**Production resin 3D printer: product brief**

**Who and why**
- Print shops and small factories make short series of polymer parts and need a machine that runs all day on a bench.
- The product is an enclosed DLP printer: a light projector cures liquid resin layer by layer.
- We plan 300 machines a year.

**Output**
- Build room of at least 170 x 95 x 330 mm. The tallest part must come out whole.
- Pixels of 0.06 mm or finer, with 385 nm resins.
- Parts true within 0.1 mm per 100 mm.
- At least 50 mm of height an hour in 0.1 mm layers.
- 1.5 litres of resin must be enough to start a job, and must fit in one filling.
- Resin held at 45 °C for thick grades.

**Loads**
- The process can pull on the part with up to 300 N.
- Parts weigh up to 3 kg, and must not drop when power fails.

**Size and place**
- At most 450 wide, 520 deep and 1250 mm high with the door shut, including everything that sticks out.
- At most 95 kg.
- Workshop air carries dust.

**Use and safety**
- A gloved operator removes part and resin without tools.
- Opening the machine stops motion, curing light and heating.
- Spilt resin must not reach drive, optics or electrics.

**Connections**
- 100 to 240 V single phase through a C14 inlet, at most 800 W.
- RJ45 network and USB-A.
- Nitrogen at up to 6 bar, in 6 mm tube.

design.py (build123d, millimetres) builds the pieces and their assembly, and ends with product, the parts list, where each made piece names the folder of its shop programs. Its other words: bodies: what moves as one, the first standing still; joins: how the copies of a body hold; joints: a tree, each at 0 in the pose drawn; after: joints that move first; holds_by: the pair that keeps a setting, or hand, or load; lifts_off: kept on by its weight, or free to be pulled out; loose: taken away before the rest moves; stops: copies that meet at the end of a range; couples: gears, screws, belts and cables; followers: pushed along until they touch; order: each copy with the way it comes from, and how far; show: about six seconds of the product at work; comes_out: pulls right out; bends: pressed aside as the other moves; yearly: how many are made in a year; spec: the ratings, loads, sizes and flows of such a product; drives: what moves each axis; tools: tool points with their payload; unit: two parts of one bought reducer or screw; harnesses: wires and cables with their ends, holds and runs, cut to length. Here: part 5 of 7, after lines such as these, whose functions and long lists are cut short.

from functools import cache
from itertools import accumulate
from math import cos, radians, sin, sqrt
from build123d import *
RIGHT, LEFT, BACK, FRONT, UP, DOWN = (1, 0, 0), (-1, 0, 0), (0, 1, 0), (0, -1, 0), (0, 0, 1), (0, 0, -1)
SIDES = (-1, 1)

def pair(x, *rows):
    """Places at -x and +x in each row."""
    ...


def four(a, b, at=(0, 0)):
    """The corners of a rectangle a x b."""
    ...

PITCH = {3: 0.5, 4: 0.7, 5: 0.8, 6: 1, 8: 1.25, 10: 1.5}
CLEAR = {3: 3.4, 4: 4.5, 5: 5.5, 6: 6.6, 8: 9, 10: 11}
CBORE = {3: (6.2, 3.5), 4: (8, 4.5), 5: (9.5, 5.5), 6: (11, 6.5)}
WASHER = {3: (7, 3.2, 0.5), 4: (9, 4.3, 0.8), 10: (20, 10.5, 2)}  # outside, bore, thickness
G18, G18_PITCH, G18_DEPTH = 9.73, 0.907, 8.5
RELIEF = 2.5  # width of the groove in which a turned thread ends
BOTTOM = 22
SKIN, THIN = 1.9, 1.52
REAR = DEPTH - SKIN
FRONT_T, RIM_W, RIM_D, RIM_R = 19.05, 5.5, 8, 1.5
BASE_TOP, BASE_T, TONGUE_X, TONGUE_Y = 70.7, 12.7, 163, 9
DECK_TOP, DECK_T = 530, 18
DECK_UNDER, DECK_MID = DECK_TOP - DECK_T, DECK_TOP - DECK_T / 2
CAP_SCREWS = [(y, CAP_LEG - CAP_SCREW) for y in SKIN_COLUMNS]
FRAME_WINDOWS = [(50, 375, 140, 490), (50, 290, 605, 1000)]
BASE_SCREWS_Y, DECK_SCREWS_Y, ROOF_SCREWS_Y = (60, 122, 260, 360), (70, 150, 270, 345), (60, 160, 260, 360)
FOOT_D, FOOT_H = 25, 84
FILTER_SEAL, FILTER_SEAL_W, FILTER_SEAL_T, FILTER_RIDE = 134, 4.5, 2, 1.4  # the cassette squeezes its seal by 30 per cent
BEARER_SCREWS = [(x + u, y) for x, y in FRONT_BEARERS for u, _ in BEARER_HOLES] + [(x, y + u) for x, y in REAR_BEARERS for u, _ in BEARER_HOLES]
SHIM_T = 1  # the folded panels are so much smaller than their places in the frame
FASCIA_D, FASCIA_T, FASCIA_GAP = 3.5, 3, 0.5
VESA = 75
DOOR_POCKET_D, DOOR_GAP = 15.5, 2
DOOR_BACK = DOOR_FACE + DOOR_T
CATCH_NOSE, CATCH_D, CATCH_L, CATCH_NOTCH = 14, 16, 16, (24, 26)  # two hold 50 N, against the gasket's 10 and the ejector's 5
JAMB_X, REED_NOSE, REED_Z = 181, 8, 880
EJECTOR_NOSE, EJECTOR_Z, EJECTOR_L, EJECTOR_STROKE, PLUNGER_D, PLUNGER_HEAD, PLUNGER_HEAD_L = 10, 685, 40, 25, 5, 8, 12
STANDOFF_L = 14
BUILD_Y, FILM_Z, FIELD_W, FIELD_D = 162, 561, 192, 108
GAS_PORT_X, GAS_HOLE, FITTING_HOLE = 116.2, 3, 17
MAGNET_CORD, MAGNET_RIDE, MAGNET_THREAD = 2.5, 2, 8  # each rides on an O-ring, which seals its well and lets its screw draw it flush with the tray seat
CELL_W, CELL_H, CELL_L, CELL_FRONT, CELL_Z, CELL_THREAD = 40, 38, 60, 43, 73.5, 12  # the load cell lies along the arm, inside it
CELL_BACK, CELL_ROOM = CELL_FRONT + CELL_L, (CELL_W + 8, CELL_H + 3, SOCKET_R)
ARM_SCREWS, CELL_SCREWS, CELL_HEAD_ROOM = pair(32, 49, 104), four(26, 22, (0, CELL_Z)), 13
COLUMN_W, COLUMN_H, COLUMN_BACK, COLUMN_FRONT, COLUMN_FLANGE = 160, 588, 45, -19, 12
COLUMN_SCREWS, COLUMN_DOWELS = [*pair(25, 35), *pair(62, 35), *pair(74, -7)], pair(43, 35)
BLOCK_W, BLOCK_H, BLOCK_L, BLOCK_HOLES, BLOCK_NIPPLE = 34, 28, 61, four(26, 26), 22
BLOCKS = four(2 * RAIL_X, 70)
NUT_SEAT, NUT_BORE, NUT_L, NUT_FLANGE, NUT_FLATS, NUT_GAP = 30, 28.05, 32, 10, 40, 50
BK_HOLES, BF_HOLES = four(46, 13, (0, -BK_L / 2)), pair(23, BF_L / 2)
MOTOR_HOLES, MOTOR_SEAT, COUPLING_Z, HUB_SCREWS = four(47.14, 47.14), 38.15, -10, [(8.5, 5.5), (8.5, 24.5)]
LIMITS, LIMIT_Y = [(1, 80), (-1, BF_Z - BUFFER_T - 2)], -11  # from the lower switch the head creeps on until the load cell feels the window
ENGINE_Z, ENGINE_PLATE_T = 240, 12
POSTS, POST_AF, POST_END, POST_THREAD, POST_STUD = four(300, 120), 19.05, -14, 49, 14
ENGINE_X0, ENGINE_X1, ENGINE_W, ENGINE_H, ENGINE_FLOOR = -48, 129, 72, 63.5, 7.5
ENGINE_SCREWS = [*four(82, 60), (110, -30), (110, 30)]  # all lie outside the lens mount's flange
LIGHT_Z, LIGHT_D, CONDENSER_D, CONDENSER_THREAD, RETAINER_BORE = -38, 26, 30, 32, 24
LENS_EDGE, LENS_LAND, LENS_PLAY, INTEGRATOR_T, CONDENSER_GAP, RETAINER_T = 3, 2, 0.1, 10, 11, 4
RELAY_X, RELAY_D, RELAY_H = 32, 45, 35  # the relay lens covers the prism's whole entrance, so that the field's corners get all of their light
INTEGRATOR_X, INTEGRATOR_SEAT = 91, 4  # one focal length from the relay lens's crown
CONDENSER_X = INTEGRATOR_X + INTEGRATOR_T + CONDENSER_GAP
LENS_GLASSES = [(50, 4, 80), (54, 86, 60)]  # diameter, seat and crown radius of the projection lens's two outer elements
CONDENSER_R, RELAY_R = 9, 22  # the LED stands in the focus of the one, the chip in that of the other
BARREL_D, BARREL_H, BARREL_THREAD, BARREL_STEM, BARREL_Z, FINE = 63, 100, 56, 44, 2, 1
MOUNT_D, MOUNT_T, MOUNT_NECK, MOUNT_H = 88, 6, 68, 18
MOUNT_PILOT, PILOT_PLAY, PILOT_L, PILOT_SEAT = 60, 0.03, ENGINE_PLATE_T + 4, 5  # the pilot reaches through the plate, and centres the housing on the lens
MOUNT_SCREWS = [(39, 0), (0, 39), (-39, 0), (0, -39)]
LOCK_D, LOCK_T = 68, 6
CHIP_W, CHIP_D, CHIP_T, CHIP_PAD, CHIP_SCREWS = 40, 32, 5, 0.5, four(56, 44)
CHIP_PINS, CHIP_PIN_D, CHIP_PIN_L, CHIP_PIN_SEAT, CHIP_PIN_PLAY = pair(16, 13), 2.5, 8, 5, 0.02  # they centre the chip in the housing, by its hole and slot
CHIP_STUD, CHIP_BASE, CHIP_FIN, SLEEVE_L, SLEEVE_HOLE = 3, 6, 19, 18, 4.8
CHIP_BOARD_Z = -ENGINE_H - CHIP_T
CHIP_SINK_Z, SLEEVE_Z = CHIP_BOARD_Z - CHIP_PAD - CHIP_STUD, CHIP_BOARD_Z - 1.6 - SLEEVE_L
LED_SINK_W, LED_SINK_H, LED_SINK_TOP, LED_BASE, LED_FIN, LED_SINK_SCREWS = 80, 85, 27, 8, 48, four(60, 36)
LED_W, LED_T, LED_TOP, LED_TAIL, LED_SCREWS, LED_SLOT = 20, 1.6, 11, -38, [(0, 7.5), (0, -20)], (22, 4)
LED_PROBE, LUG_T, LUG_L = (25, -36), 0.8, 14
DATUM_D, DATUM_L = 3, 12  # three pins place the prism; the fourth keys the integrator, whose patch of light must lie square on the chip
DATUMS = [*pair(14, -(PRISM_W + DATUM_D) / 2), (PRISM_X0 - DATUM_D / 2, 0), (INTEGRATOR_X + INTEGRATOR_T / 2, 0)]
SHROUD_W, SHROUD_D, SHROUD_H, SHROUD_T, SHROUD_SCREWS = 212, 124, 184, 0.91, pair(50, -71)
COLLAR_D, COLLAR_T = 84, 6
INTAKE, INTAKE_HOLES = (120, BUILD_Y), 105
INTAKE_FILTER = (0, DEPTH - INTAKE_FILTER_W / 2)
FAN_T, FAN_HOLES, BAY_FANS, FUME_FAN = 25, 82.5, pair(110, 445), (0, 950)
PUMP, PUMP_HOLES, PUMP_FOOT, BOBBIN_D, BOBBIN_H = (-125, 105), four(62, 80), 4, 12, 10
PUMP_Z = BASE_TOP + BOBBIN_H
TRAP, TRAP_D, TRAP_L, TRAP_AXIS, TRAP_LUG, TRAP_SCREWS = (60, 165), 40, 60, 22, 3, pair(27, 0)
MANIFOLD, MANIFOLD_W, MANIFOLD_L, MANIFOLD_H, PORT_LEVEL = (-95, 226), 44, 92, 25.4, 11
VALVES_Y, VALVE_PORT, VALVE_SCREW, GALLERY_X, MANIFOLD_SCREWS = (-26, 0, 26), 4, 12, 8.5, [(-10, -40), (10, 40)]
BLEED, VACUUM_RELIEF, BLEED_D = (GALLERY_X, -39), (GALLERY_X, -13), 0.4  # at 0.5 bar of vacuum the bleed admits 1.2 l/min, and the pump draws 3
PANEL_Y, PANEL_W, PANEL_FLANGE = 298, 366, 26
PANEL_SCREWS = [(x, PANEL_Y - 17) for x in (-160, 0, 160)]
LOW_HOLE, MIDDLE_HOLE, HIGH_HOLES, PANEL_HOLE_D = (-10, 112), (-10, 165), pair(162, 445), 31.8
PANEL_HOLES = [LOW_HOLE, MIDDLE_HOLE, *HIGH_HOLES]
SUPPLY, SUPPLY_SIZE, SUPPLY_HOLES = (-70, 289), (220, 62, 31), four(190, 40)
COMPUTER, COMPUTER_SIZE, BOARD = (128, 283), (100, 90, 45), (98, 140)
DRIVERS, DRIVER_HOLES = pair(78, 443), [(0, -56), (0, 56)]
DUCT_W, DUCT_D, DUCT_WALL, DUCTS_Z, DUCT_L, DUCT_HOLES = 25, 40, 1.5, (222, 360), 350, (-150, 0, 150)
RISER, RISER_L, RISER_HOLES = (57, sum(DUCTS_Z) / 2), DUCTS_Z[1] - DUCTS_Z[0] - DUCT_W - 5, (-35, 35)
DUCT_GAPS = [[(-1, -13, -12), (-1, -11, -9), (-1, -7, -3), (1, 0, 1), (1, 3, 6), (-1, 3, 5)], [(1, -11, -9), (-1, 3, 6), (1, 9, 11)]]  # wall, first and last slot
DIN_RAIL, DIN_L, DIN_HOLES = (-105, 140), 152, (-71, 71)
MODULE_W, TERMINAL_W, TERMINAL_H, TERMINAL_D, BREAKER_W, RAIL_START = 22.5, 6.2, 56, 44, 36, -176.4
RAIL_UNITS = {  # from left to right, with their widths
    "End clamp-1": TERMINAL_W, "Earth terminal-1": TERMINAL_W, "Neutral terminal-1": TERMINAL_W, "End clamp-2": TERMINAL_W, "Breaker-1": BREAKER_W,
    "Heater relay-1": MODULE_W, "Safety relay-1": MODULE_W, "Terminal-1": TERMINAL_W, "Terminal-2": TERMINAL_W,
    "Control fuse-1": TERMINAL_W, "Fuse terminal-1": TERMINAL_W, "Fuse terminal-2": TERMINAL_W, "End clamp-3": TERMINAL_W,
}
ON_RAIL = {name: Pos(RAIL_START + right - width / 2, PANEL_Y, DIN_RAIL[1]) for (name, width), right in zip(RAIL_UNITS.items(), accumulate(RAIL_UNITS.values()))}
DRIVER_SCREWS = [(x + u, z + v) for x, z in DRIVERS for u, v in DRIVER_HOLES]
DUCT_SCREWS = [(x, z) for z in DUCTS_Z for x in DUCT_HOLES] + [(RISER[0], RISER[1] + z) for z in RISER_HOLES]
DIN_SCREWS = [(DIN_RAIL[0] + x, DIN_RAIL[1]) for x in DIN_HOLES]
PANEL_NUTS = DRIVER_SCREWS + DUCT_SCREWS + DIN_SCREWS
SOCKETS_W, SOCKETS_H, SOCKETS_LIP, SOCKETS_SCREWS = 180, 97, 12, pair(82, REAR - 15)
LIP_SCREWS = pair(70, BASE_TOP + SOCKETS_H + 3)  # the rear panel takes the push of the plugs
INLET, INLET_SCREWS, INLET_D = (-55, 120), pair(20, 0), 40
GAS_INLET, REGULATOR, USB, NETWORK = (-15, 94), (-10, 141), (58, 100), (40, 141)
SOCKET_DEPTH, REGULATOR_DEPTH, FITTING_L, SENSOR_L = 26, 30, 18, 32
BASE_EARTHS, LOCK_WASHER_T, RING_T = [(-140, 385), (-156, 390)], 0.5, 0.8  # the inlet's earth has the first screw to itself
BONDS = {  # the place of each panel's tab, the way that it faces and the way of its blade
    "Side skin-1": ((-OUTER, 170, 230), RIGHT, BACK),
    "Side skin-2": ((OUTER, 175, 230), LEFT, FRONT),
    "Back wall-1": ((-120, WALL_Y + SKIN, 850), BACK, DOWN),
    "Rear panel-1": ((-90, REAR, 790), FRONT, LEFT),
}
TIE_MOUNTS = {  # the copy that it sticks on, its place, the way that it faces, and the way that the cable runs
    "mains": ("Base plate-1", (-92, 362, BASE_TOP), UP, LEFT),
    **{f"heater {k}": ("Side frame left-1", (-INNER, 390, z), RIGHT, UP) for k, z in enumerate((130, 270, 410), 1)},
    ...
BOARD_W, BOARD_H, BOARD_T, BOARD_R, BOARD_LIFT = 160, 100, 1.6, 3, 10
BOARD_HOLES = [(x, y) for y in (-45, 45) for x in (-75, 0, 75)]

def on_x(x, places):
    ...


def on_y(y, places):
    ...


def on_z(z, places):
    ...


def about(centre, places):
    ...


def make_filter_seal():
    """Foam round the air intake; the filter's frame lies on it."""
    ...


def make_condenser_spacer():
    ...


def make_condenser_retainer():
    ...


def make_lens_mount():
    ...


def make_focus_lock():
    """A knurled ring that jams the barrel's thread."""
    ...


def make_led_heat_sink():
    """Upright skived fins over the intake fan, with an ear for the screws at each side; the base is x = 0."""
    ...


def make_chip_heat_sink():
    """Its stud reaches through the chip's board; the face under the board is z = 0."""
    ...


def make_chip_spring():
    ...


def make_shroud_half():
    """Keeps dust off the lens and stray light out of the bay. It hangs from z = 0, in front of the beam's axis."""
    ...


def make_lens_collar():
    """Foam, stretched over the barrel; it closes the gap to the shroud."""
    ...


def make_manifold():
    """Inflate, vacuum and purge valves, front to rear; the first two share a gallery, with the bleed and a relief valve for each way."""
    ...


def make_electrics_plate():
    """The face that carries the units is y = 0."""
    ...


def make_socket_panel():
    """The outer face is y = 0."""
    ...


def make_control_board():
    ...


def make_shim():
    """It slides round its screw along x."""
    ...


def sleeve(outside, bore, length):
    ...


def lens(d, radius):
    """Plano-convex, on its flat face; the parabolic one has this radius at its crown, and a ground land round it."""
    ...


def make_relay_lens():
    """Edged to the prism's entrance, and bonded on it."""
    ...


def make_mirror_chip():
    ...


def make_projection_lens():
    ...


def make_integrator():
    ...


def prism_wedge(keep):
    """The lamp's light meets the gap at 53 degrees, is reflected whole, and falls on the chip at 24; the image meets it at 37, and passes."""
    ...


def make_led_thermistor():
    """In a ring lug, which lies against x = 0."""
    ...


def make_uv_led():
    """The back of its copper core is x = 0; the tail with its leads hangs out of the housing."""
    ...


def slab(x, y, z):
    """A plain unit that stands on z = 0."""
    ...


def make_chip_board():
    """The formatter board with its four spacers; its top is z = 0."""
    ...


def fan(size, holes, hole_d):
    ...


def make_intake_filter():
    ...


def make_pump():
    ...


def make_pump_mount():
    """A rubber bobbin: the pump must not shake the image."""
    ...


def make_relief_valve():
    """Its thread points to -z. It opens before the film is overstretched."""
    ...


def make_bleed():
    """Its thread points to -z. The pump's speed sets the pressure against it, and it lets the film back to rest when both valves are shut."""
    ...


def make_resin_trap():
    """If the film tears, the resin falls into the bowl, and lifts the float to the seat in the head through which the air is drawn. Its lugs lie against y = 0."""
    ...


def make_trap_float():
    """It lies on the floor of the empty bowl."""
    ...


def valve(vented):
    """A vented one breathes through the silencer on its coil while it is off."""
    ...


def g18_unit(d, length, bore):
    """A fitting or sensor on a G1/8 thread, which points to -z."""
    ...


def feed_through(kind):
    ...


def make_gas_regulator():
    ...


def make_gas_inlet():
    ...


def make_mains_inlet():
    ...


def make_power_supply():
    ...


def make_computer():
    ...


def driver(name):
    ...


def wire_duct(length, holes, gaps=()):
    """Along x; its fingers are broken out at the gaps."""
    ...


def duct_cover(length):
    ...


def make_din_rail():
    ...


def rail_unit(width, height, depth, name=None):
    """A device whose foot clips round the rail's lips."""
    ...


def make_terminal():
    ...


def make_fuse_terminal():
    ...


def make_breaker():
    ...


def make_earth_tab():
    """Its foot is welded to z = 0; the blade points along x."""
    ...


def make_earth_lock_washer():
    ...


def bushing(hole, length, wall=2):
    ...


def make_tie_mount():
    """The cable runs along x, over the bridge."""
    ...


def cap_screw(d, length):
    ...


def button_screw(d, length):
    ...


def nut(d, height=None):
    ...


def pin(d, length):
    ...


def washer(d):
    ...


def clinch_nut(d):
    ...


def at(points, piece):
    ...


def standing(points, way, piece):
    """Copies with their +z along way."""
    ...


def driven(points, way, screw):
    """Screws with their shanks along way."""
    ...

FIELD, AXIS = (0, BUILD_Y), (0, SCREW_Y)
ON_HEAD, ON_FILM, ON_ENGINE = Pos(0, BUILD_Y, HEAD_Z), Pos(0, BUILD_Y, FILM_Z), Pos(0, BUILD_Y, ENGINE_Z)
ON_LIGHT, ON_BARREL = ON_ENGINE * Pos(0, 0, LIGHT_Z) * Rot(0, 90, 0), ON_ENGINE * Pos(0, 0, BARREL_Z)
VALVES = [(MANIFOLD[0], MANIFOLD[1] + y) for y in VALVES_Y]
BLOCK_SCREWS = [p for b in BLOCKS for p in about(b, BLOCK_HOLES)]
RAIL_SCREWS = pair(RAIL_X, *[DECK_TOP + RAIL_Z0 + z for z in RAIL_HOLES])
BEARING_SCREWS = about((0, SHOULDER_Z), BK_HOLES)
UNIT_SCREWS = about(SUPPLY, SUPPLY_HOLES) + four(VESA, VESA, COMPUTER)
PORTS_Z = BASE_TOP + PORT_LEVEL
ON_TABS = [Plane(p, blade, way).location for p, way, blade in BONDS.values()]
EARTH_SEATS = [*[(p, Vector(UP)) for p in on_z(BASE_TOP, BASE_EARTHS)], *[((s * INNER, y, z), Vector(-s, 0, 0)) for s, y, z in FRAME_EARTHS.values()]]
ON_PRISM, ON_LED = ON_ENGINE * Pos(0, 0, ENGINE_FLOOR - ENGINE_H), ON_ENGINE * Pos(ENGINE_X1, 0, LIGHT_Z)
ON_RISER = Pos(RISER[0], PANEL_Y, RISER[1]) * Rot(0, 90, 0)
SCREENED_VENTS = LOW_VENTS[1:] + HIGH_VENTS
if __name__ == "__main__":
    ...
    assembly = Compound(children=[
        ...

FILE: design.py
        *driven(on_z(ENGINE_Z + ENGINE_PLATE_T - CBORE[4][1], about(FIELD, ENGINE_SCREWS)), DOWN, cap_screw(4, 16)),  # Engine screw
        *at(on_z(ENGINE_Z - ENGINE_H, about(FIELD, DATUMS)), pin(DATUM_D, DATUM_L)),  # Engine dowel
        ON_PRISM * prism_wedge(Keep.BOTTOM),  # Prism-1
        ON_PRISM * prism_wedge(Keep.TOP),  # Prism wedge-1
        ON_LIGHT * Pos(0, 0, RELAY_X) * make_relay_lens(),  # Relay lens-1
        ON_LIGHT * Pos(0, 0, INTEGRATOR_X) * make_integrator(),  # Integrator-1
        ON_LIGHT * Pos(0, 0, CONDENSER_X + LENS_EDGE) * Rot(180, 0, 0) * lens(CONDENSER_D, CONDENSER_R),  # Condenser lens-1
        ON_LIGHT * Pos(0, 0, CONDENSER_X - CONDENSER_GAP) * make_condenser_spacer(),  # Condenser spacer-1
        ON_LIGHT * Pos(0, 0, CONDENSER_X + LENS_EDGE) * make_condenser_retainer(),  # Condenser retainer-1
        ON_LED * make_uv_led(),  # UV LED-1
        *driven(on_x(ENGINE_X1 - LED_T, about((BUILD_Y, ENGINE_Z + LIGHT_Z), LED_SCREWS)), RIGHT, button_screw(3, 6)),  # LED screw
        ON_LED * Pos(0, *LED_PROBE) * make_led_thermistor(),  # LED thermistor-1
        *driven(on_x(ENGINE_X1 - LUG_T, about((BUILD_Y, ENGINE_Z + LIGHT_Z), [LED_PROBE])), RIGHT, button_screw(3, 5)),  # Thermistor screw
        ON_LED * make_led_heat_sink(),  # LED heat sink-1
        *driven(on_x(ENGINE_X1 + LED_BASE, about((BUILD_Y, ENGINE_Z + LIGHT_Z), LED_SINK_SCREWS)), LEFT, cap_screw(4, 16)),  # LED sink screw
        ON_ENGINE * Pos(0, 0, CHIP_BOARD_Z) * make_mirror_chip(),  # Mirror chip-1
        *standing(on_z(ENGINE_Z - ENGINE_H + CHIP_PIN_SEAT, about(FIELD, CHIP_PINS)), DOWN, pin(CHIP_PIN_D, CHIP_PIN_L)),  # Chip pin
        ON_ENGINE * Pos(0, 0, CHIP_BOARD_Z) * make_chip_board(),  # Chip board-1
        ON_ENGINE * Pos(0, 0, CHIP_BOARD_Z - CHIP_PAD) * slab(16, 10, CHIP_PAD),  # Chip pad-1
        ON_ENGINE * Pos(0, 0, CHIP_SINK_Z) * make_chip_heat_sink(),  # Chip heat sink-1
        *at(on_z(ENGINE_Z + SLEEVE_Z, about(FIELD, CHIP_SCREWS)), sleeve(4.5, 3.2, SLEEVE_L)),  # Chip sleeve
        *at(on_z(ENGINE_Z + SLEEVE_Z, about(FIELD, CHIP_SCREWS)), make_chip_spring()),  # Chip spring
        *standing(on_z(ENGINE_Z + SLEEVE_Z, about(FIELD, CHIP_SCREWS)), DOWN, washer(3)),  # Chip washer
        *driven(on_z(ENGINE_Z + SLEEVE_Z - WASHER[3][2], about(FIELD, CHIP_SCREWS)), UP, cap_screw(3, 30)),  # Chip screw
        ON_ENGINE * Pos(0, 0, ENGINE_PLATE_T) * make_lens_mount(),  # Lens mount-1
        *driven(on_z(ENGINE_Z + ENGINE_PLATE_T + MOUNT_T, about(FIELD, MOUNT_SCREWS)), DOWN, cap_screw(4, 16)),  # Mount screw
        ON_BARREL * make_projection_lens(),  # Projection lens-1
        *[ON_BARREL * Pos(0, 0, z) * lens(d, radius) for d, z, radius in LENS_GLASSES[:1]],  # Rear lens
        *[ON_BARREL * Pos(0, 0, z) * lens(d, radius) for d, z, radius in LENS_GLASSES[1:]],  # Front lens
        ON_ENGINE * Pos(0, 0, ENGINE_PLATE_T + MOUNT_H) * make_focus_lock(),  # Focus lock-1
        Pos(0, BUILD_Y, DECK_UNDER - SHROUD_H - COLLAR_T) * make_lens_collar(),  # Lens collar-1
        *[Pos(0, BUILD_Y, DECK_UNDER) * Rot(0, 0, a) * make_shroud_half() for a in (0, 180)],  # Shroud half
        *driven(on_z(DECK_UNDER - SHROUD_T, about(FIELD, [(x, s * y) for s in SIDES for x, y in SHROUD_SCREWS])), UP, button_screw(4, 8)),  # Shroud screw
        # Air and cooling
        Pos(*INTAKE_FILTER, BOTTOM + SKIN) * make_filter_seal(),  # Filter seal-1
        Pos(*INTAKE_FILTER, BOTTOM + SKIN + FILTER_RIDE) * make_intake_filter(),  # Intake filter-1
        Pos(*INTAKE, BASE_TOP) * fan(120, INTAKE_HOLES, CLEAR[4]),  # Intake fan-1
        *driven(on_z(BASE_TOP + FAN_T, four(INTAKE_HOLES, INTAKE_HOLES, INTAKE)), DOWN, cap_screw(4, 35)),  # Intake screw
        *at(on_z(BASE_TOP, about(PUMP, PUMP_HOLES)), make_pump_mount()),  # Pump mount
        Pos(*PUMP, PUMP_Z) * make_pump(),  # Pump-1
        *driven(on_z(PUMP_Z + PUMP_FOOT, about(PUMP, PUMP_HOLES)), DOWN, cap_screw(4, 8)),  # Pump screw
        *at(on_y(PANEL_Y - SKIN, [TRAP]), make_resin_trap()),  # Resin trap
        *at(on_y(PANEL_Y - SKIN, [TRAP]), make_trap_float()),  # Trap float
        *driven(on_y(PANEL_Y - SKIN - TRAP_LUG, about(TRAP, TRAP_SCREWS)), BACK, button_screw(4, 8)),  # Trap screw
        Pos(*MANIFOLD, BASE_TOP) * make_manifold(),  # Manifold-1
        *driven(on_z(BASE_TOP + MANIFOLD_H - CBORE[4][1], about(MANIFOLD, MANIFOLD_SCREWS)), DOWN, cap_screw(4, 30)),  # Manifold screw
        *standing([(MANIFOLD[0] + GALLERY_X, MANIFOLD[1] - MANIFOLD_L / 2, PORTS_Z)], FRONT, make_relief_valve()),  # Relief valve
        *at(on_z(BASE_TOP + MANIFOLD_H, about(MANIFOLD, [BLEED])), make_bleed()),  # Bleed
        *at(on_z(BASE_TOP + MANIFOLD_H, about(MANIFOLD, [VACUUM_RELIEF])), make_relief_valve()),  # Vacuum relief
        *at(on_z(BASE_TOP + MANIFOLD_H, VALVES[:2]), valve(True)),  # Valve
        *at(on_z(BASE_TOP + MANIFOLD_H, VALVES[2:]), valve(False)),  # Purge valve
        *driven(on_z(BASE_TOP + MANIFOLD_H + 10, [p for v in VALVES for p in about(v, pair(VALVE_SCREW, 0))]), DOWN, cap_screw(3, 14)),  # Valve screw
        *standing([(x - MANIFOLD_W / 2, y, PORTS_Z) for x, y in VALVES], LEFT, g18_unit(11, FITTING_L, 6)),  # Manifold fitting
        *standing([(x + MANIFOLD_W / 2, y, PORTS_Z) for x, y in VALVES[1:]], RIGHT, g18_unit(11, FITTING_L, 6)),  # Manifold fitting
        *standing([(x + MANIFOLD_W / 2, y, PORTS_Z) for x, y in VALVES[:1]], RIGHT, g18_unit(12, SENSOR_L, 0)),  # Pressure sensor
        # Electrics
        Pos(0, PANEL_Y, 0) * make_electrics_plate(),  # Electrics plate-1
        *standing(on_y(PANEL_Y - SKIN, PANEL_NUTS), FRONT, clinch_nut(4)),  # Plate nut
        *standing(on_y(PANEL_Y, about(TRAP, TRAP_SCREWS)), BACK, clinch_nut(4)),  # Trap nut
        *driven(on_z(BASE_TOP + SKIN, PANEL_SCREWS), DOWN, button_screw(4, 10)),  # Plate screw
        *driven(on_z(DECK_UNDER - SHIM_T - SKIN, PANEL_SCREWS), UP, button_screw(4, 10)),  # Plate screw
        *[Plane(p, BACK, DOWN).location * make_shim() for p in on_z(DECK_UNDER, PANEL_SCREWS)],  # Plate shim
        *at(on_y(PANEL_Y, [SUPPLY]), make_power_supply()),  # Power supply
        *at(on_y(PANEL_Y, [COMPUTER]), make_computer()),  # Computer
        *driven(on_y(PANEL_Y - SKIN, UNIT_SCREWS), BACK, button_screw(4, 6)),  # Unit screw
        *at(on_y(PANEL_Y, DRIVERS[:1]), driver("Motor driver")),  # Motor driver
        *at(on_y(PANEL_Y, DRIVERS[1:]), driver("LED driver")),  # LED driver
        *driven(on_y(PANEL_Y + 3, DRIVER_SCREWS), FRONT, button_screw(4, 8)),  # Driver screw
        *standing(on_y(PANEL_Y, PANEL_HOLES), BACK, bushing(PANEL_HOLE_D, 6)),  # Plate bushing
        Pos(0, PANEL_Y, DUCTS_Z[0]) * wire_duct(DUCT_L, DUCT_HOLES, DUCT_GAPS[0]),  # Wire duct-1
        Pos(0, PANEL_Y, DUCTS_Z[1]) * wire_duct(DUCT_L, DUCT_HOLES, DUCT_GAPS[1]),  # Upper duct-1
        *at([(0, PANEL_Y + DUCT_D, z) for z in DUCTS_Z], duct_cover(DUCT_L)),  # Duct cover
        ON_RISER * wire_duct(RISER_L, RISER_HOLES),  # Riser duct-1
        ON_RISER * Pos(0, DUCT_D, 0) * duct_cover(RISER_L),  # Riser cover-1
        *driven(on_y(PANEL_Y + 2, DUCT_SCREWS), FRONT, button_screw(4, 6)),  # Duct screw
        *at(on_y(PANEL_Y, [DIN_RAIL]), make_din_rail()),  # DIN rail
        *driven(on_y(PANEL_Y + 1, DIN_SCREWS), FRONT, button_screw(4, 6)),  # DIN rail screw
        ON_RAIL["Breaker-1"] * make_breaker(),  # Breaker-1
        ON_RAIL["Safety relay-1"] * rail_unit(MODULE_W, 90, 80, "Safety relay"),  # Safety relay-1
        ON_RAIL["Heater relay-1"] * rail_unit(MODULE_W, 80, 70, "Heater relay"),  # Heater relay-1
        ON_RAIL["Earth terminal-1"] * make_terminal(),  # Earth terminal-1
        ON_RAIL["Neutral terminal-1"] * make_terminal(),  # Neutral terminal-1
        *[ON_RAIL[f"Terminal-{k}"] * make_terminal() for k in (1, 2)],  # Terminal
        ON_RAIL["Control fuse-1"] * make_fuse_terminal(),  # Control fuse-1
        *[ON_RAIL[f"Fuse terminal-{k}"] * make_fuse_terminal() for k in (1, 2)],  # Fuse terminal
        *[ON_RAIL[f"End clamp-{k}"] * rail_unit(TERMINAL_W, 48, 35) for k in (1, 2, 3)],  # End clamp
        *standing(on_y(PANEL_Y - SKIN, about(BOARD, BOARD_HOLES)), BACK, sleeve(4.2, 3, BOARD_LIFT)),  # Board standoff
        Pos(BOARD[0], PANEL_Y - SKIN + BOARD_LIFT, BOARD[1]) * Rot(-90, 0, 0) * make_control_board(),  # Control board-1
        *driven(on_y(PANEL_Y - SKIN + BOARD_LIFT + BOARD_T, about(BOARD, BOARD_HOLES)), FRONT, button_screw(3, 6)),  # Board screw
        Pos(0, REAR, 0) * make_socket_panel(),  # Socket panel-1
        *standing(on_y(REAR - SKIN, LIP_SCREWS), FRONT, clinch_nut(4)),  # Lip nut
        *standing(on_y(REAR - SKIN, about(INLET, INLET_SCREWS)), FRONT, clinch_nut(3)),  # Inlet nut
        *driven(on_z(BASE_TOP + SKIN, SOCKETS_SCREWS), DOWN, button_screw(4, 10)),  # Socket panel screw
        *at(on_y(REAR, [INLET]), make_mains_inlet()),  # Mains inlet
        *driven(on_y(REAR + 3, about(INLET, INLET_SCREWS)), FRONT, button_screw(3, 8)),  # Inlet screw
        *[Pos(x, REAR, z) * Rot(-90, 0, 0) * feed_through("RJ45") for x, z in [NETWORK]],  # Network socket
        *[Pos(x, REAR, z) * Rot(-90, 0, 0) * feed_through("USB-A") for x, z in [USB]],  # USB socket
        *[Pos(x, REAR, z) * Rot(-90, 0, 0) * make_gas_regulator() for x, z in [REGULATOR]],  # Gas regulator
        *standing(on_y(REAR - SKIN, [NETWORK, USB, REGULATOR]), FRONT, nut(22)),  # Socket nut
        *standing(on_y(REAR, [GAS_INLET]), BACK, make_gas_inlet()),  # Gas inlet
        *standing(on_y(REAR - SKIN, [GAS_INLET]), FRONT, nut(14)),  # Gas inlet nut
        *[Plane(way * RING_T + p, z_dir=way).location * make_earth_lock_washer() for p, way in EARTH_SEATS],  # Earth lock washer
        *[Plane(way * (RING_T + LOCK_WASHER_T) + p, z_dir=way).location * button_screw(4, 10) for p, way in EARTH_SEATS],  # Earth screw
        *[place * make_earth_tab() for place in ON_TABS],  # Earth tab
        *[Plane(p, along, way).location * make_tie_mount() for _, p, way, along in TIE_MOUNTS.values()],  # Tie mount
    ])


# ================================================================ Product
def copies(name, count, first=1):
    count = count if isinstance(count, int) else len(count)
    return [f"{name}-{k}" for k in range(first, first + count)]


def put(names, way=None, travel=60, **more):
    names = [names] if isinstance(names, str) else names
    return {"put": names, **({"from": list(way), "travel": travel} if way else {}), **more}


def both_sides(name, places, way=1, travel=40):
    """The left copies, then the right ones; way 1 from outside, -1 from inside."""
    return [put(copies(name, places, 1 + k * len(places)), (s * way, 0, 0), travel) for k, s in enumerate(SIDES)]


def group(name, *steps):
    return {"group": name, "steps": list(steps)}


def made(name, material, finish, **more):
    return {name: {"folder": name.lower().replace(" ", "_"), "material": material, "finish": finish, **more}}


def bought(name, what, finish=None, grams=None, material=None, **more):
    known = {"finish": finish, "grams": grams, "material": material}
    return {name: {"bought": what, **{k: v for k, v in known.items() if v}, **more}}


def threads(points, way, d, length, pitch=None, male=False):
    return [{"male": male, "d": d, "pitch": pitch or PITCH[d], "from": list(p), "to": list(Vector(p) + Vector(way) * length)} for p in points]


def male(d, pitch, length):
    return threads([(0, 0, 0)], DOWN, d, length, pitch, True)


PLATE, SHEET, STEEL, STAINLESS, GALVANISED = "aluminium 6061-T6", "aluminium 5052-H32", "mild steel S235", "stainless steel 304", "galvanised steel DX51D"
FINNED, LAMINATE = "aluminium 6063-T6", "phenolic laminate"
BLACK, SLATE, GRAPHITE, BARE, DARK_STEEL = "#1f1d1c paint", "#66798c paint", "#3a3f45 paint", "aluminium", "blackened steel"
DEEP_RED, RED = "#7d0c1e paint", "#c81434 paint"
ANODISED_BLACK, ANODISED_GREY, ANODISED_SLATE = (f"{colour} anodised aluminium" for colour in ("#1f1d1c", "#3a3f45", "#4c5a68"))
RAIL_SET, SCREW_SET = "linear guide size 15, rail 530 with square blocks", "ball screw 16 x 5 with flange nut, ends for BK12 and BF12"
BK12, BF12 = "fixed bearing unit BK12 with an angular-contact pair", "support bearing unit BF12"
MOTOR = "closed-loop stepper motor NEMA 23, 24 V 70 W, 1.2 N m, with spring-set brake"
PRISM = "total-reflection prism pair of fused silica for 385 nm, 56 x 40 x 40, with a relay lens of f 47 on its entrance"
LENS = "corrected telecentric projection lens f/3.4 for 385 nm, M56 x 1, 9.26 times at 384.5 from chip to image through a prism of 40 and a window of 19, distortion under 0.1 per cent"
SHIM = dict(what="slotted laminated shim 20 x 16 for M4, peeled to fit", finish="stainless steel", grams=2, material="steel")
FITTING = dict(what="push-in fitting G1/8 for 6 mm tube", finish="brass", grams=9, threads=male(G18, G18_PITCH, 5.5))
EJECTOR = "spring plunger, nose M10 x 1, stroke 25, 5 N"
LIQUID_TRAP = "liquid trap 40 ml with float shut-off and lugs, both push-in 6 ports in its head"
LOCK_WASHER = dict(what="serrated lock washer DIN 6798 A4.3", finish="zinc steel", grams=0.2, material="steel")
BRUSH = dict(what="self-adhesive strip brush, nylon bristles 14.5 long", finish="black plastic", grams=25, material="PA6", flexible=True)
SCREWS = {
    "ISO4762 M3x10": ["Hub screw"],
    "ISO4762 M3x14": ["Tension screw", "Valve screw"],
    "ISO4762 M3x30": ["Chip screw"],
    "ISO4762 M4x8": ["Pump screw"],
    "ISO4762 M4x16": ["Motor screw", "Engine screw", "LED sink screw", "Mount screw", "Magnet screw"],
    "ISO4762 M4x20": ["Rail screw", "Block screw"],
    "ISO4762 M4x30": ["Manifold screw", "Arm screw"],
    "ISO4762 M4x35": ["Intake screw"],
    "ISO4762 M4x45": ["Neck screw"],
    "ISO4762 M5x20": ["Base screw", "Nut screw", "Platform screw"],
    "ISO4762 M5x25": ["Seat screw"],
    "ISO4762 M5x40": ["Yoke screw", "Bearer screw"],
    "ISO4762 M6x16": ["Cell screw"],
    "ISO4762 M6x20": ["Deck screw"],
    "ISO4762 M6x25": ["Column screw"],
    "ISO4762 M6x45": ["Bearing screw"],
    "ISO4762 M6x60": ["End bearing screw"],
    "ISO7380 M3x5": ["Thermistor screw"],
    "ISO7380 M3x6": ["Wall fixing", "Cover screw", "Board screw", "LED screw"],
    "ISO7380 M3x8": ["Bracket screw", "Inlet screw"],
    "ISO7380 M3x10": ["Catch screw"],
    "ISO7380 M4x6": ["Unit screw", "Duct screw", "DIN rail screw"],
    "ISO7380 M4x8": ["Fascia screw", "Skin screw", "Top cap screw", "Bottom cap screw", "Filter screw", "Screen screw", "Liner screw", "Shroud screw", "Trap screw", "Driver screw", "Lip screw", "End plate screw"],
    "ISO7380 M4x10": ["Rear screw", "Wall screw", "Plate screw", "Socket panel screw", "Earth screw", "Stay screw"],
    "ISO10642 M3x8": ["Keeper screw", "Film screw"],
    "ISO10642 M3x10": ["End plate flat screw"],
    "ISO10642 M4x12": ["Roof screw", "Surround screw", "Fork screw"],
    "ISO10642 M4x16": ["Leaf screw"],
    "ISO10642 M4x25": ["Surround long screw"],
    "ISO4026 M5x20": ["Jack screw"],
    "ISO4026 M8x25": ["Knob stud"],
    "ISO4032 M4": ["Heater nut", "Door earth nut"],
    "ISO4035 M4": ["Door stud nut"],
    "ISO4032 M10": ["Post nut"],
    "ISO7089 M3": ["Chip washer"],
    "ISO7089 M10": ["Post washer"],
    "DIN137 M4": ["Hinge washer"],
    "ISO2338 2.5x8": ["Chip pin"],
    "ISO2338 3x12": ["Engine dowel"],
    "ISO2338 4x32": ["Hinge pin"],
    "ISO2338 6x16": ["Deck dowel", "Tray pin"],
    "ISO2338 6x20": ["Socket pin"],
    "CLINCH M3": ["Cover nut", "Inlet nut"],
    "CLINCH M4": ["Filter nut", "Plate nut", "Trap nut", "Lip nut", "Stay nut"],
    "STANDOFF M3x10": ["Board standoff"],
    "STUD M4x10": ["Door earth stud"],
    "STUD M4x25": ["Heater stud"],
    "ORING 27x2.5": ["Magnet ring"],
    "MAGNET 6x3": ["Interlock magnet"],
}
SCREW_FINISH = {
    **dict.fromkeys(("Skin screw", "Top cap screw", "Bottom cap screw", "Rear screw", "Lip screw", "Filter screw", "Cover screw", "Arm screw"), DARK_STEEL),
    **dict.fromkeys(("End plate screw", "End plate flat screw", "Jack screw"), DARK_STEEL),
    "Heater stud": RED,
    "Door earth stud": SLATE,
    **dict.fromkeys(("Catch screw", "Neck screw", "Film screw", "Tension screw", "Keeper screw", "Knob stud", "Hinge pin"), "stainless steel"),
}

PIECES = {
    **made("Base plate", PLATE, BARE),
    **made("Bearer", PLATE, BARE),
    **made("Side frame left", PLATE, BARE),
    **made("Side frame right", PLATE, BARE),
    **made("Deck", PLATE, ANODISED_BLACK, threads=threads(on_z(0, about(FIELD, POSTS)), DOWN, 8, DECK_T)),
    **made("Roof plate", SHEET, RED),
    **made("Column stay", GALVANISED, "zinc steel"),
    **made("Spill kerb", "rubber EPDM", "black rubber"),
    **made("Side skin", SHEET, BLACK),
    **made("Top cap", SHEET, BLACK),
    **made("Bottom cap", SHEET, BLACK),
    **made("Filter seal", "foam", "black rubber"),
    **made("Rear panel", SHEET, BLACK),
    **made("Rear lining", "foam", "black rubber"),
    **made("Filter cover", SHEET, BLACK),
    **made("Surround", PLATE, SLATE),
    **made("Fascia", "acrylic", "#141f28 plastic"),
    **made("Screen bridge", GALVANISED, "zinc steel"),
    **made("Door frame", PLATE, SLATE),
    **made("Door pane", "acrylic", "clear"),
    **made("Door gasket", "foam", "black rubber"),
    **made("Hinge fork", STAINLESS, "stainless steel"),
    **made("Hinge leaf", STAINLESS, "stainless steel"),
    **made("Catch plate", SHEET, BLACK),
    **made("Door keeper", STEEL, "zinc steel"),
    **made("Liner left", SHEET, DEEP_RED),
    **made("Liner right", SHEET, DEEP_RED),
    **made("Back wall", SHEET, RED),
    **made("Vent screen", SHEET, ANODISED_BLACK),
    **made("Heater guard", STAINLESS, BLACK),
    **made("Wall trim", SHEET, GRAPHITE),
    **made("Column cover", SHEET, RED),
    **made("Lamp channel", PLATE, DEEP_RED),
    **made("Gas nozzle", PLATE, RED),
    **made("Sensor port", PLATE, RED),
    **made("Heater duct", PLATE, ANODISED_BLACK),
    **made("Column", PLATE, ANODISED_BLACK, threads=[t for s, z in LIMITS for t in threads([(s * COLUMN_W / 2, LIMIT_Y, z)], (-s, 0, 0), 8, COLUMN_FLANGE, 1)]),
    **made("Carriage", PLATE, BARE),
    **made("Buffer", "rubber PU", "black rubber"),
    **made("Stop bar", PLATE, BARE),
    **made("Top buffer", "rubber PU", "black rubber"),
    **made("Cable bracket", STAINLESS, "stainless steel"),
    **made("Yoke", PLATE, ANODISED_GREY),
    **made("Arm", PLATE, ANODISED_GREY),
    **made("Arm flange", PLATE, ANODISED_GREY),
    **made("Knob", PLATE, ANODISED_GREY),
    **made("Build plate", PLATE, ANODISED_BLACK),
    **made("Head neck", PLATE, ANODISED_GREY),
    **made("Head end plate", SHEET, ANODISED_GREY),
    **made("Window platform", PLATE, ANODISED_BLACK, threads=threads([(GAS_PORT_X, 0, 0)], UP, G18, 9, G18_PITCH)),
    **made("Window", "quartz glass", "clear"),
    **made("Window bed", "rubber FKM", "black rubber"),
    **made("Gas gasket", "foam", "black rubber"),
    **made("Deck gasket", "rubber FKM", "black rubber"),
    **made("Tray seat", LAMINATE, "black plastic"),
    **made("Tray lower", PLATE, ANODISED_GREY),
    **made("Tray keeper", STEEL, "zinc steel"),

    **made("Film", "FEP", "clear", flexible=True, set=True),
    **made("Film clamp", STAINLESS, "stainless steel"),
    **made("Resin gasket", "rubber FKM", "black rubber"),
    **made("Tray upper", PLATE, ANODISED_SLATE),
    **made("Tray handle", STAINLESS, "#4c5a68 paint"),
    **made("Projector post", PLATE, BARE),
    **made("Projector plate", PLATE, BARE),
    **made("Engine housing", PLATE, ANODISED_BLACK),
    **made("Condenser spacer", PLATE, ANODISED_BLACK),
    **made("Condenser retainer", PLATE, ANODISED_BLACK),
    **made("Lens mount", PLATE, ANODISED_BLACK, threads=threads([(0, 0, -PILOT_L)], UP, BARREL_THREAD, PILOT_L + MOUNT_H, FINE)),
    **made("Focus lock", PLATE, ANODISED_BLACK, threads=threads([(0, 0, 0)], UP, BARREL_THREAD, LOCK_T, FINE)),
    **made("Lens collar", "foam", "black rubber"),
    **made("Shroud half", SHEET, ANODISED_BLACK),
    **made("LED heat sink", FINNED, BARE),
    **made("Chip heat sink", PLATE, BARE),
    **made("Chip spring", STAINLESS, "stainless steel"),
    **made("Manifold", PLATE, BARE),
    **made("Electrics plate", GALVANISED, "zinc steel"),
    **made("Socket panel", GALVANISED, "zinc steel"),
    **made("Control board", "FR4", "green plastic"),
    **bought("Printed part", "lattice of cured resin, the job in hand", "#f4a29a plastic", 1300, "resin", prop=True),
    **bought("Foot", "levelling foot M10 x 75, sole 25, with a nylon locking strip in its thread", "stainless steel", 70, threads=threads([(0, 0, 17)], UP, 10, FOOT_H - 17, male=True)),
    **bought("Wall shim", **SHIM),
    **bought("Plate shim", **SHIM),
    **bought("Pane tape", "double-sided foam glazing tape 6 x 1.1, for 90 C without end", "black rubber", 8, "foam"),
    **bought("Pane film", "self-adhesive ultraviolet-blocking window film, under 1 per cent up to 410 nm", "clear", 25, "PET"),
    **bought("Grease plug", "blanking grommet for a 16 mm hole", "#c81434 rubber", 0.7, "silicone"),
    **bought("Grommet", "slit sealing grommet IP65 for a 31.8 mm hole, leads of 5.5 and 6", "black rubber", 20, "rubber EPDM"),
    **bought("Right grommet", "slit sealing grommet IP65 for a 31.8 mm hole, leads of 5.5 and 3.2", "black rubber", 20, "rubber EPDM"),
    **bought("Earth lock washer", **LOCK_WASHER),
    **bought("Door earth washer", **LOCK_WASHER),
    **bought("Roof bushing", "snap bushing for a 12.7 mm hole", "black plastic", 0.8, "PA6"),
    **bought("Heater bushing", "slit sealing grommet IP65 for a 12.7 mm hole, cable of 5 to 6", "black rubber", 3, "rubber EPDM"),
    **bought("Door bushing", "slit sealing grommet IP65 for a 9.5 mm hole, cable of 4 to 5", "black rubber", 1.5, "rubber EPDM"),
    **bought("Strap bushing", "slit sealing grommet IP65 for a 9.5 mm hole, cable of 2 to 3", "black rubber", 1.8, "rubber EPDM"),
    **bought("Earth tab", "weld-on earth tab 6.3 x 0.8", BARE, 0.3, SHEET),
    **bought("Plate bushing", "snap bushing for a 31.8 mm hole", "black plastic", 2, "PA6"),
    **bought("Tie mount", "self-adhesive cable tie mount 19 x 19", "black plastic", 0.7, "PA6"),
    **bought("Exhaust fan", "fan 92 x 25, 24 V 3 W, with a two-pin header", "black plastic", 100, "PBT-GF30"),
    **bought("Fan screw", "thread-forming fan screw 5 x 10, for plain holes of 4.3 to 4.5", DARK_STEEL, 2, "steel", threads=male(5, -2, 10)),
    **bought("Intake fan", "fan 120 x 25, 24 V 5 W", "black plastic", 160),
    **bought("Intake filter", "slide-in dust filter cassette 140 x 140 x 8, with grip", "black plastic", 55),
    **bought("Carbon filter", "activated carbon filter cassette 150 x 150 x 28", "dark grey plastic", 330),
    **bought("Touchscreen", "open-frame touchscreen 13.3 inch, 24 V 10 W", "#14484a plastic", 1300, threads=threads(on_y(FRONT_T - FASCIA_D, four(VESA, VESA)), FRONT, 4, 8)),
    **bought("Catch magnet", "energise-to-release holding magnet 16, nose M14 x 1, 24 V 1 W, 25 N", "zinc steel", 25, threads=threads([(0, 0, 0)], UP, CATCH_NOSE, FRONT_T - DOOR_BACK, FINE, True)),
    **bought("Door interlock", "two-channel magnetic safety switch, nose M8 x 1, 24 V", "black plastic", 8, threads=threads([(0, 0, 0)], UP, REED_NOSE, FRONT_T - DOOR_POCKET_D, FINE, True)),
    **bought("Door ejector", EJECTOR, "stainless steel", 22, threads=threads([(0, 0, 0)], UP, EJECTOR_NOSE, FRONT_T - DOOR_POCKET_D, FINE, True)),
    **bought("Ejector plunger", EJECTOR, "black plastic", 2, "acetal (POM)"),
    **bought("Left brush", **BRUSH),
    **bought("Right brush", **BRUSH),
    **bought("Liner standoff", "hex standoff M4 x 14, male and female", "stainless steel", 4, threads=male(4, 0.7, 6) + threads([(0, 0, STANDOFF_L)], DOWN, 4, 8)),
    **bought("Lamp", "red LED lamp bar 406 long, 24 V 5 W, with two tabs 2.8", "#ffd9c8 plastic", 40),
    **bought("Resin thermometer", "infrared temperature sensor 12 x 22, 24 V, optics 15 to 1", DARK_STEEL, 15),
    **bought("Air thermometer", "NTC air temperature probe M8 x 1", "stainless steel", 6, threads=male(8, 1, 18)),
    **bought("Sensor nut", "thin nut M8 x 1", "stainless steel", 3, threads=threads([(0, 0, 0)], UP, 8, 4, 1)),
    **bought("Heater", "PTC fan heater 90 to 264 V, 300 W, with a radial blower of 6 l/s at 150 Pa, thermostat and thermal fuse", "dark grey plastic", 380),
    **bought("Rail", RAIL_SET, "steel", 750),
    **bought("Guide block", RAIL_SET, "steel", 180, threads=threads(on_y(-BLOCK_H, BLOCK_HOLES), BACK, 4, 6) + threads([(0, -BLOCK_NIPPLE, BLOCK_L / 2)], DOWN, 4, 5)),
    **bought("Block nipple", "90 degree grease nipple M4", "brass", 3, threads=male(4, PITCH[4], 4)),
    **bought("Nut nipple", "grease nipple M6", "brass", 2, threads=male(6, PITCH[6], 4)),
    **bought("Ball screw", SCREW_SET, "steel", 800, threads=threads([(0, 0, -36)], UP, 12, 14, 1, True)),
    **bought("Ball nut", SCREW_SET, "steel", 190, threads=threads([(0, -NUT_FLATS / 2, NUT_FLANGE / 2)], BACK, 6, 5)),
    **bought("Fixed bearing", BK12, DARK_STEEL, 360),
    **bought("Fixed bearing rings", BK12, "steel", 35),
    **bought("Screw locknut", "bearing locknut M12 x 1", DARK_STEEL, 14, threads=threads([(0, 0, 0)], UP, 12, 8, 1)),
    **bought("End bearing", BF12, DARK_STEEL, 290),
    **bought("End bearing ring", BF12, "steel", 15),
    **bought("Z motor case", MOTOR, "black paint", 1580),
    **bought("Z motor shaft", MOTOR, "steel", 16),
    **bought("Coupling", "clamping disc coupling 25 x 30, bores 8 and 10, 3 N m", BARE, 32, threads=threads(on_y(0.5, HUB_SCREWS), BACK, 3, 7)),
    **bought("Limit switch", "inductive proximity switch M8 x 1, 24 V, 2 mm on all metals", "stainless steel", 12, threads=male(8, 1, 30)),
    **bought("Load cell", "single-point load cell 2.5 kN, moment compensated to 200 N m, 60 x 40 x 38, four M6 in each end", "stainless steel", 450,
             threads=threads(on_y(CELL_FRONT, CELL_SCREWS), BACK, 6, CELL_THREAD) + threads(on_y(CELL_BACK, CELL_SCREWS), FRONT, 6, CELL_THREAD)),
    **bought("Tray magnet", "holding electromagnet 32 x 22, 24 V 3.5 W, 250 N", "zinc steel", 110, threads=threads([(0, 0, 0)], UP, 4, MAGNET_THREAD)),
    **bought("Handle screw", "shoulder screw 5 x 2.5, M4", "stainless steel", 3, threads=male(4, 0.7, 7)),
    **bought("Prism", PRISM, "clear", 75, "glass"),
    **bought("Prism wedge", PRISM, "clear", 122, "glass"),
    **bought("Relay lens", PRISM, "clear", 22, "glass"),
    **bought("Integrator", "fly's-eye lens array 30, with a keyway in its rim", "clear", 15, "glass"),
    **bought("Condenser lens", "fused silica lens 30, f 19", "clear", 10, "glass"),
    **bought("Projection lens", LENS, ANODISED_BLACK, 480, threads=threads([(0, 0, 0)], UP, BARREL_THREAD, BARREL_STEM - RELIEF, FINE, True)),
    **bought("Rear lens", LENS, "clear", 12, "glass"),
    **bought("Front lens", LENS, "clear", 30, "glass"),
    **bought("UV LED", "LED module 385 nm, 60 W, on a copper core, with leads", "copper", 15),
    **bought("LED thermistor", "NTC thermistor 10k in a ring lug M3", "zinc steel", 1),
    **bought("Mirror chip", "micromirror chip, 4K, for ultraviolet", "white plastic", 20),
    **bought("Chip board", "micromirror controller board, 24 V 15 W, with socket and spacers", "green plastic", 45),
    **bought("Chip pad", "thermal pad 16 x 10 x 0.5", "grey rubber", 0.2, "silicone"),
    **bought("Chip sleeve", "spacer sleeve 4.5 x 3.2 x 18", "stainless steel", 1),
    **bought("Pump", "diaphragm pump for pressure and vacuum, 24 V 15 W, 6 l/min", "dark grey plastic", 650),
    **bought("Pump mount", "rubber bobbin mount 12 x 10, M4 male and female", "black rubber", 5, threads=male(4, PITCH[4], 10) + threads([(0, 0, BOBBIN_H)], DOWN, 4, 5)),
    **bought("Relief valve", "miniature relief valve M5, opens at 0.02 bar, with face seal", "brass", 5, threads=male(5, PITCH[5], 4)),
    **bought("Vacuum relief", "miniature vacuum relief valve M5, opens at 0.5 bar, with face seal", "brass", 5, threads=male(5, PITCH[5], 4)),
    **bought("Bleed", "restrictor M5, orifice 0.4, with sintered silencer and face seal", "brass", 3, threads=male(5, PITCH[5], 4)),
    **bought("Resin trap", LIQUID_TRAP, "white plastic", 55),
    **bought("Trap float", LIQUID_TRAP, "white plastic", 0.7, "PP"),
    **bought("Valve", "solenoid valve 3/2, 15 mm, 24 V 2 W, with face seals and silencer", "black plastic", 42),
    **bought("Purge valve", "solenoid valve 2/2, 15 mm, 24 V 2 W, with face seals", "black plastic", 40),
    **bought("Pressure sensor", "pressure sensor G1/8, -1 to 0.6 bar, proof 3 bar", "stainless steel", 25, threads=male(G18, G18_PITCH, 5.5)),
    **bought("Manifold fitting", **FITTING),
    **bought("Nozzle fitting", **FITTING),
    **bought("Window fitting", **FITTING),
    **bought("Gas inlet", "bulkhead push-in fitting M14 x 1 for 6 mm tube", "brass", 22, threads=male(14, 1, 12)),
    **bought("Gas inlet nut", "bulkhead nut M14 x 1", "brass", 4, threads=threads([(0, 0, 0)], UP, 14, 4, 1)),
    **bought("Gas regulator", "miniature panel regulator, 0 to 1 bar, push-in 6", "black plastic", 45, threads=male(22, 1.5, 12)),
    **bought("Network socket", "panel feed-through RJ45, M22", "black plastic", 18, threads=male(22, 1.5, 12)),
    **bought("USB socket", "panel feed-through USB-A, M22", "black plastic", 18, threads=male(22, 1.5, 12)),
    **bought("Socket nut", "panel nut M22 x 1.5", "black plastic", 2, threads=threads([(0, 0, 0)], UP, 22, 4, 1.5)),
    **bought("Mains inlet", "C14 inlet 250 V 10 A with two-pole switch, fuse of 8 A and filter", "black plastic", 110),
    **bought("Power supply", "power supply 90 to 264 V in, 24 V 350 W out", BARE, 680, threads=threads(on_y(0, SUPPLY_HOLES), BACK, 4, 6)),
    **bought("Computer", "embedded computer 24 V 40 W, two video outputs", "dark grey paint", 650, threads=threads(on_y(0, four(VESA, VESA)), BACK, 4, 6)),
    **bought("Motor driver", "closed-loop stepper driver 24 V 5 A", "black paint", 280),
    **bought("LED driver", "constant-current LED driver with thermistor input, 24 V in, 70 W", "black paint", 280),
    **bought("Wire duct", "slotted wiring duct 25 x 40, 350 long", "grey plastic", 55, "PVC"),
    **bought("Upper duct", "slotted wiring duct 25 x 40, 350 long", "grey plastic", 55, "PVC"),
    **bought("Riser duct", "slotted wiring duct 25 x 40, 108 long", "grey plastic", 18, "PVC"),
    **bought("Duct cover", "snap-on duct cover 25, 350 long", "grey plastic", 25, "PVC"),
    **bought("Riser cover", "snap-on duct cover 25, 108 long", "grey plastic", 8, "PVC"),
    **bought("DIN rail", "DIN rail 35 x 7.5", "zinc steel", 60),
    **bought("Breaker", "two-pole circuit breaker 250 V 8 A, with rail clip", "white plastic", 220),
    **bought("Safety relay", "two-channel safety relay 24 V 6 A, with rail clip", "yellow plastic", 170),
    **bought("Heater relay", "solid-state relay 230 V 10 A, with rail clip", "black plastic", 160),
    **bought("Earth terminal", "protective earth terminal block 4 mm2, with rail clip", "#8fb832 plastic", 14),
    **bought("Neutral terminal", "terminal block 4 mm2, blue, with rail clip", "#2f6fc0 plastic", 9),
    **bought("Terminal", "terminal block 4 mm2, with rail clip", "grey plastic", 9),
    **bought("Control fuse", "fuse terminal block 4 mm2 with a blade fuse of 32 V 7.5 A, with rail clip", "black plastic", 14),
    **bought("Fuse terminal", "fuse terminal block 4 mm2 with a blade fuse of 32 V 5 A, with rail clip", "black plastic", 14),
    **bought("End clamp", "end clamp for a DIN rail, with rail clip", "grey plastic", 7),
    **{name: {"bought": what, "finish": SCREW_FINISH[name]} if name in SCREW_FINISH else {"bought": what} for what, names in SCREWS.items() for name in names},
}

BRUSHES, SCREENS = ["Left brush-1", "Right brush-1"], copies("Vent screen", SCREENED_VENTS)
DUCTS, DUCT_COVERS = ["Wire duct-1", "Upper duct-1", "Riser duct-1"], [*copies("Duct cover", 2), "Riser cover-1"]
TABS = dict(zip(BONDS, copies("Earth tab", BONDS)))
DECK_BUSHINGS = ["Grommet-1", "Right grommet-1", "Heater bushing-1", "Door bushing-1", "Strap bushing-1"]
DOOR_EARTH = ["Door earth washer-1", "Door stud nut-1", "Door earth nut-1"]
MOUNTS = {name: f"Tie mount-{k}" for k, name in enumerate(TIE_MOUNTS, 1)}


def stick_on(*hosts):
    """The steps that put the tie mounts on these copies."""
    return [put(MOUNTS[name], way, 6) for name, (host, _, way, _) in TIE_MOUNTS.items() if host in hosts]


def way_to_earth(point, axis):
    """An earth screw comes in from the rear, or through a side frame's window."""
    _, y, z = point
    if y > PANEL_Y:
        return [list(axis * 20), *[[0, 90, 0]] * (z > DECK_TOP)]
    to_window = [0, 40, 0] if y < FRAME_WINDOWS[0][0] else [0, 0, 50]
    return [list(axis * 20), to_window, list(axis * -60)]


ORDER = [
    # Frame
    put("Base plate-1"),
    put(copies("Bearer", 4), DOWN),
    put(copies("Bearer screw", BEARER_SCREWS), DOWN),
    put("Side frame left-1", LEFT),
    put("Side frame right-1", RIGHT),
    *both_sides("Base screw", BASE_SCREWS_Y),
    group(
        "seat",
        put("Tray seat-1"),
        put(copies("Tray pin", 2), UP),
    ),
    group("platform", put("Window platform-1"), put(["Deck gasket-1", "Window fitting-1"], DOWN)),
    group(
        "deck",
        put("Deck-1"),
        put(copies("Deck dowel", 4), UP),
        put("@platform", UP),
        put(copies("Platform screw", 4), DOWN),
        put("Window bed-1", UP),
        put("Window-1", UP),
        put("Gas gasket-1", UP),
    ),
    put("@deck", FRONT, 450),
    *both_sides("Deck screw", DECK_SCREWS_Y),
    # Z axis
    group(
        "screw",
        put(["Ball screw-1", "Ball nut-1"]),
        put("Carriage-1", DOWN, 420),
        put(copies("Nut screw", 6), UP, 200),
        put("Nut nipple-1", FRONT),
        put(["Fixed bearing-1", "Fixed bearing rings-1"], DOWN),
        put("Screw locknut-1", DOWN),
        put(["End bearing-1", "End bearing ring-1"], UP),
    ),
    *[group(f"block {k}", put(f"Guide block-{k}"), put(f"Block nipple-{k}", UP if z > 0 else DOWN, 20)) for k, (_, z) in enumerate(BLOCKS, 1)],
    group(
        "z axis",
        put("Column-1"),
        put(copies("Rail", 2), FRONT),
        put(copies("Rail screw", RAIL_SCREWS), FRONT),
        *[put(f"@block {k}", UP, 340) for k in (1, 2, 3, 4)],
        put("@screw", FRONT, 90),
        put(copies("Block screw", BLOCK_SCREWS), FRONT),
        put(copies("Bearing screw", BEARING_SCREWS), FRONT),
        put(["Buffer-1", "Stop bar-1"], FRONT),
        put([*copies("End bearing screw", BF_HOLES), "Top buffer-1"], FRONT),
        put("Limit switch-1", RIGHT),
        put("Limit switch-2", LEFT),
        put("Sensor nut-2", RIGHT, 30),
        put("Sensor nut-3", LEFT, 30),
        put("Cable bracket-1", FRONT, 80),
        put(copies("Bracket screw", 2), FRONT),
    ),
    put("@z axis", UP, 600),
    put(copies("Column screw", COLUMN_SCREWS), DOWN),
    group("motor", put(["Z motor case-1", "Z motor shaft-1"]), put("Coupling-1", UP), put("Hub screw-1", BACK)),
    put("@motor", DOWN),
    put(copies("Motor screw", 4), DOWN, 140),
    put("Hub screw-2", BACK),
    # Electrics and air
    group(
        "electrics",
        put("Electrics plate-1"),
        put(copies("Board standoff", BOARD_HOLES) + copies("Plate nut", PANEL_NUTS), FRONT),
        put(copies("Trap nut", 2) + copies("Plate bushing", PANEL_HOLES), BACK),
        *stick_on("Electrics plate-1"),
        put(["Power supply-1", "Computer-1"], BACK),
        put(copies("Unit screw", UNIT_SCREWS), FRONT),
        put(["Motor driver-1", "LED driver-1", *DUCTS, "DIN rail-1"], BACK),
        put(copies("Driver screw", DRIVER_SCREWS) + copies("Duct screw", DUCT_SCREWS) + copies("DIN rail screw", 2), BACK),
        *[put(name, LEFT, 190) for name in reversed(RAIL_UNITS)],
        put("Control board-1", BACK),
        put(copies("Board screw", BOARD_HOLES), BACK),
        put(["Resin trap-1", "Trap float-1"], FRONT),
        put(copies("Trap screw", TRAP_SCREWS), FRONT),
    ),
    put("@electrics", FRONT, 400),
    put(copies("Plate screw", 3), UP),
    put(copies("Plate shim", PANEL_SCREWS), FRONT, 30),
    put(copies("Plate screw", 3, 4), DOWN),
    *stick_on("Base plate-1", "Side frame right-1", "Deck-1"),
    group("bottom", put("Bottom cap-1"), put("Filter seal-1", UP)),
    put("@bottom", DOWN, 100),
    *both_sides("Bottom cap screw", CAP_SCREWS),
    put(copies("Foot", 4), DOWN, 100),
    group(
        "sockets",
        put("Socket panel-1"),
        put(copies("Lip nut", 2) + copies("Inlet nut", 2), FRONT),
        put(["Mains inlet-1", "Network socket-1", "USB socket-1", "Gas regulator-1", "Gas inlet-1"], BACK),
        put(copies("Inlet screw", 2), BACK),
        put(["Gas inlet nut-1", *copies("Socket nut", 3)], FRONT),
    ),
    put("@sockets", BACK, 80),
    put(copies("Socket panel screw", 2), UP, 120),
    put("Intake fan-1", UP),
    put(copies("Intake screw", 4), UP),
    put(copies("Pump mount", PUMP_HOLES), UP),
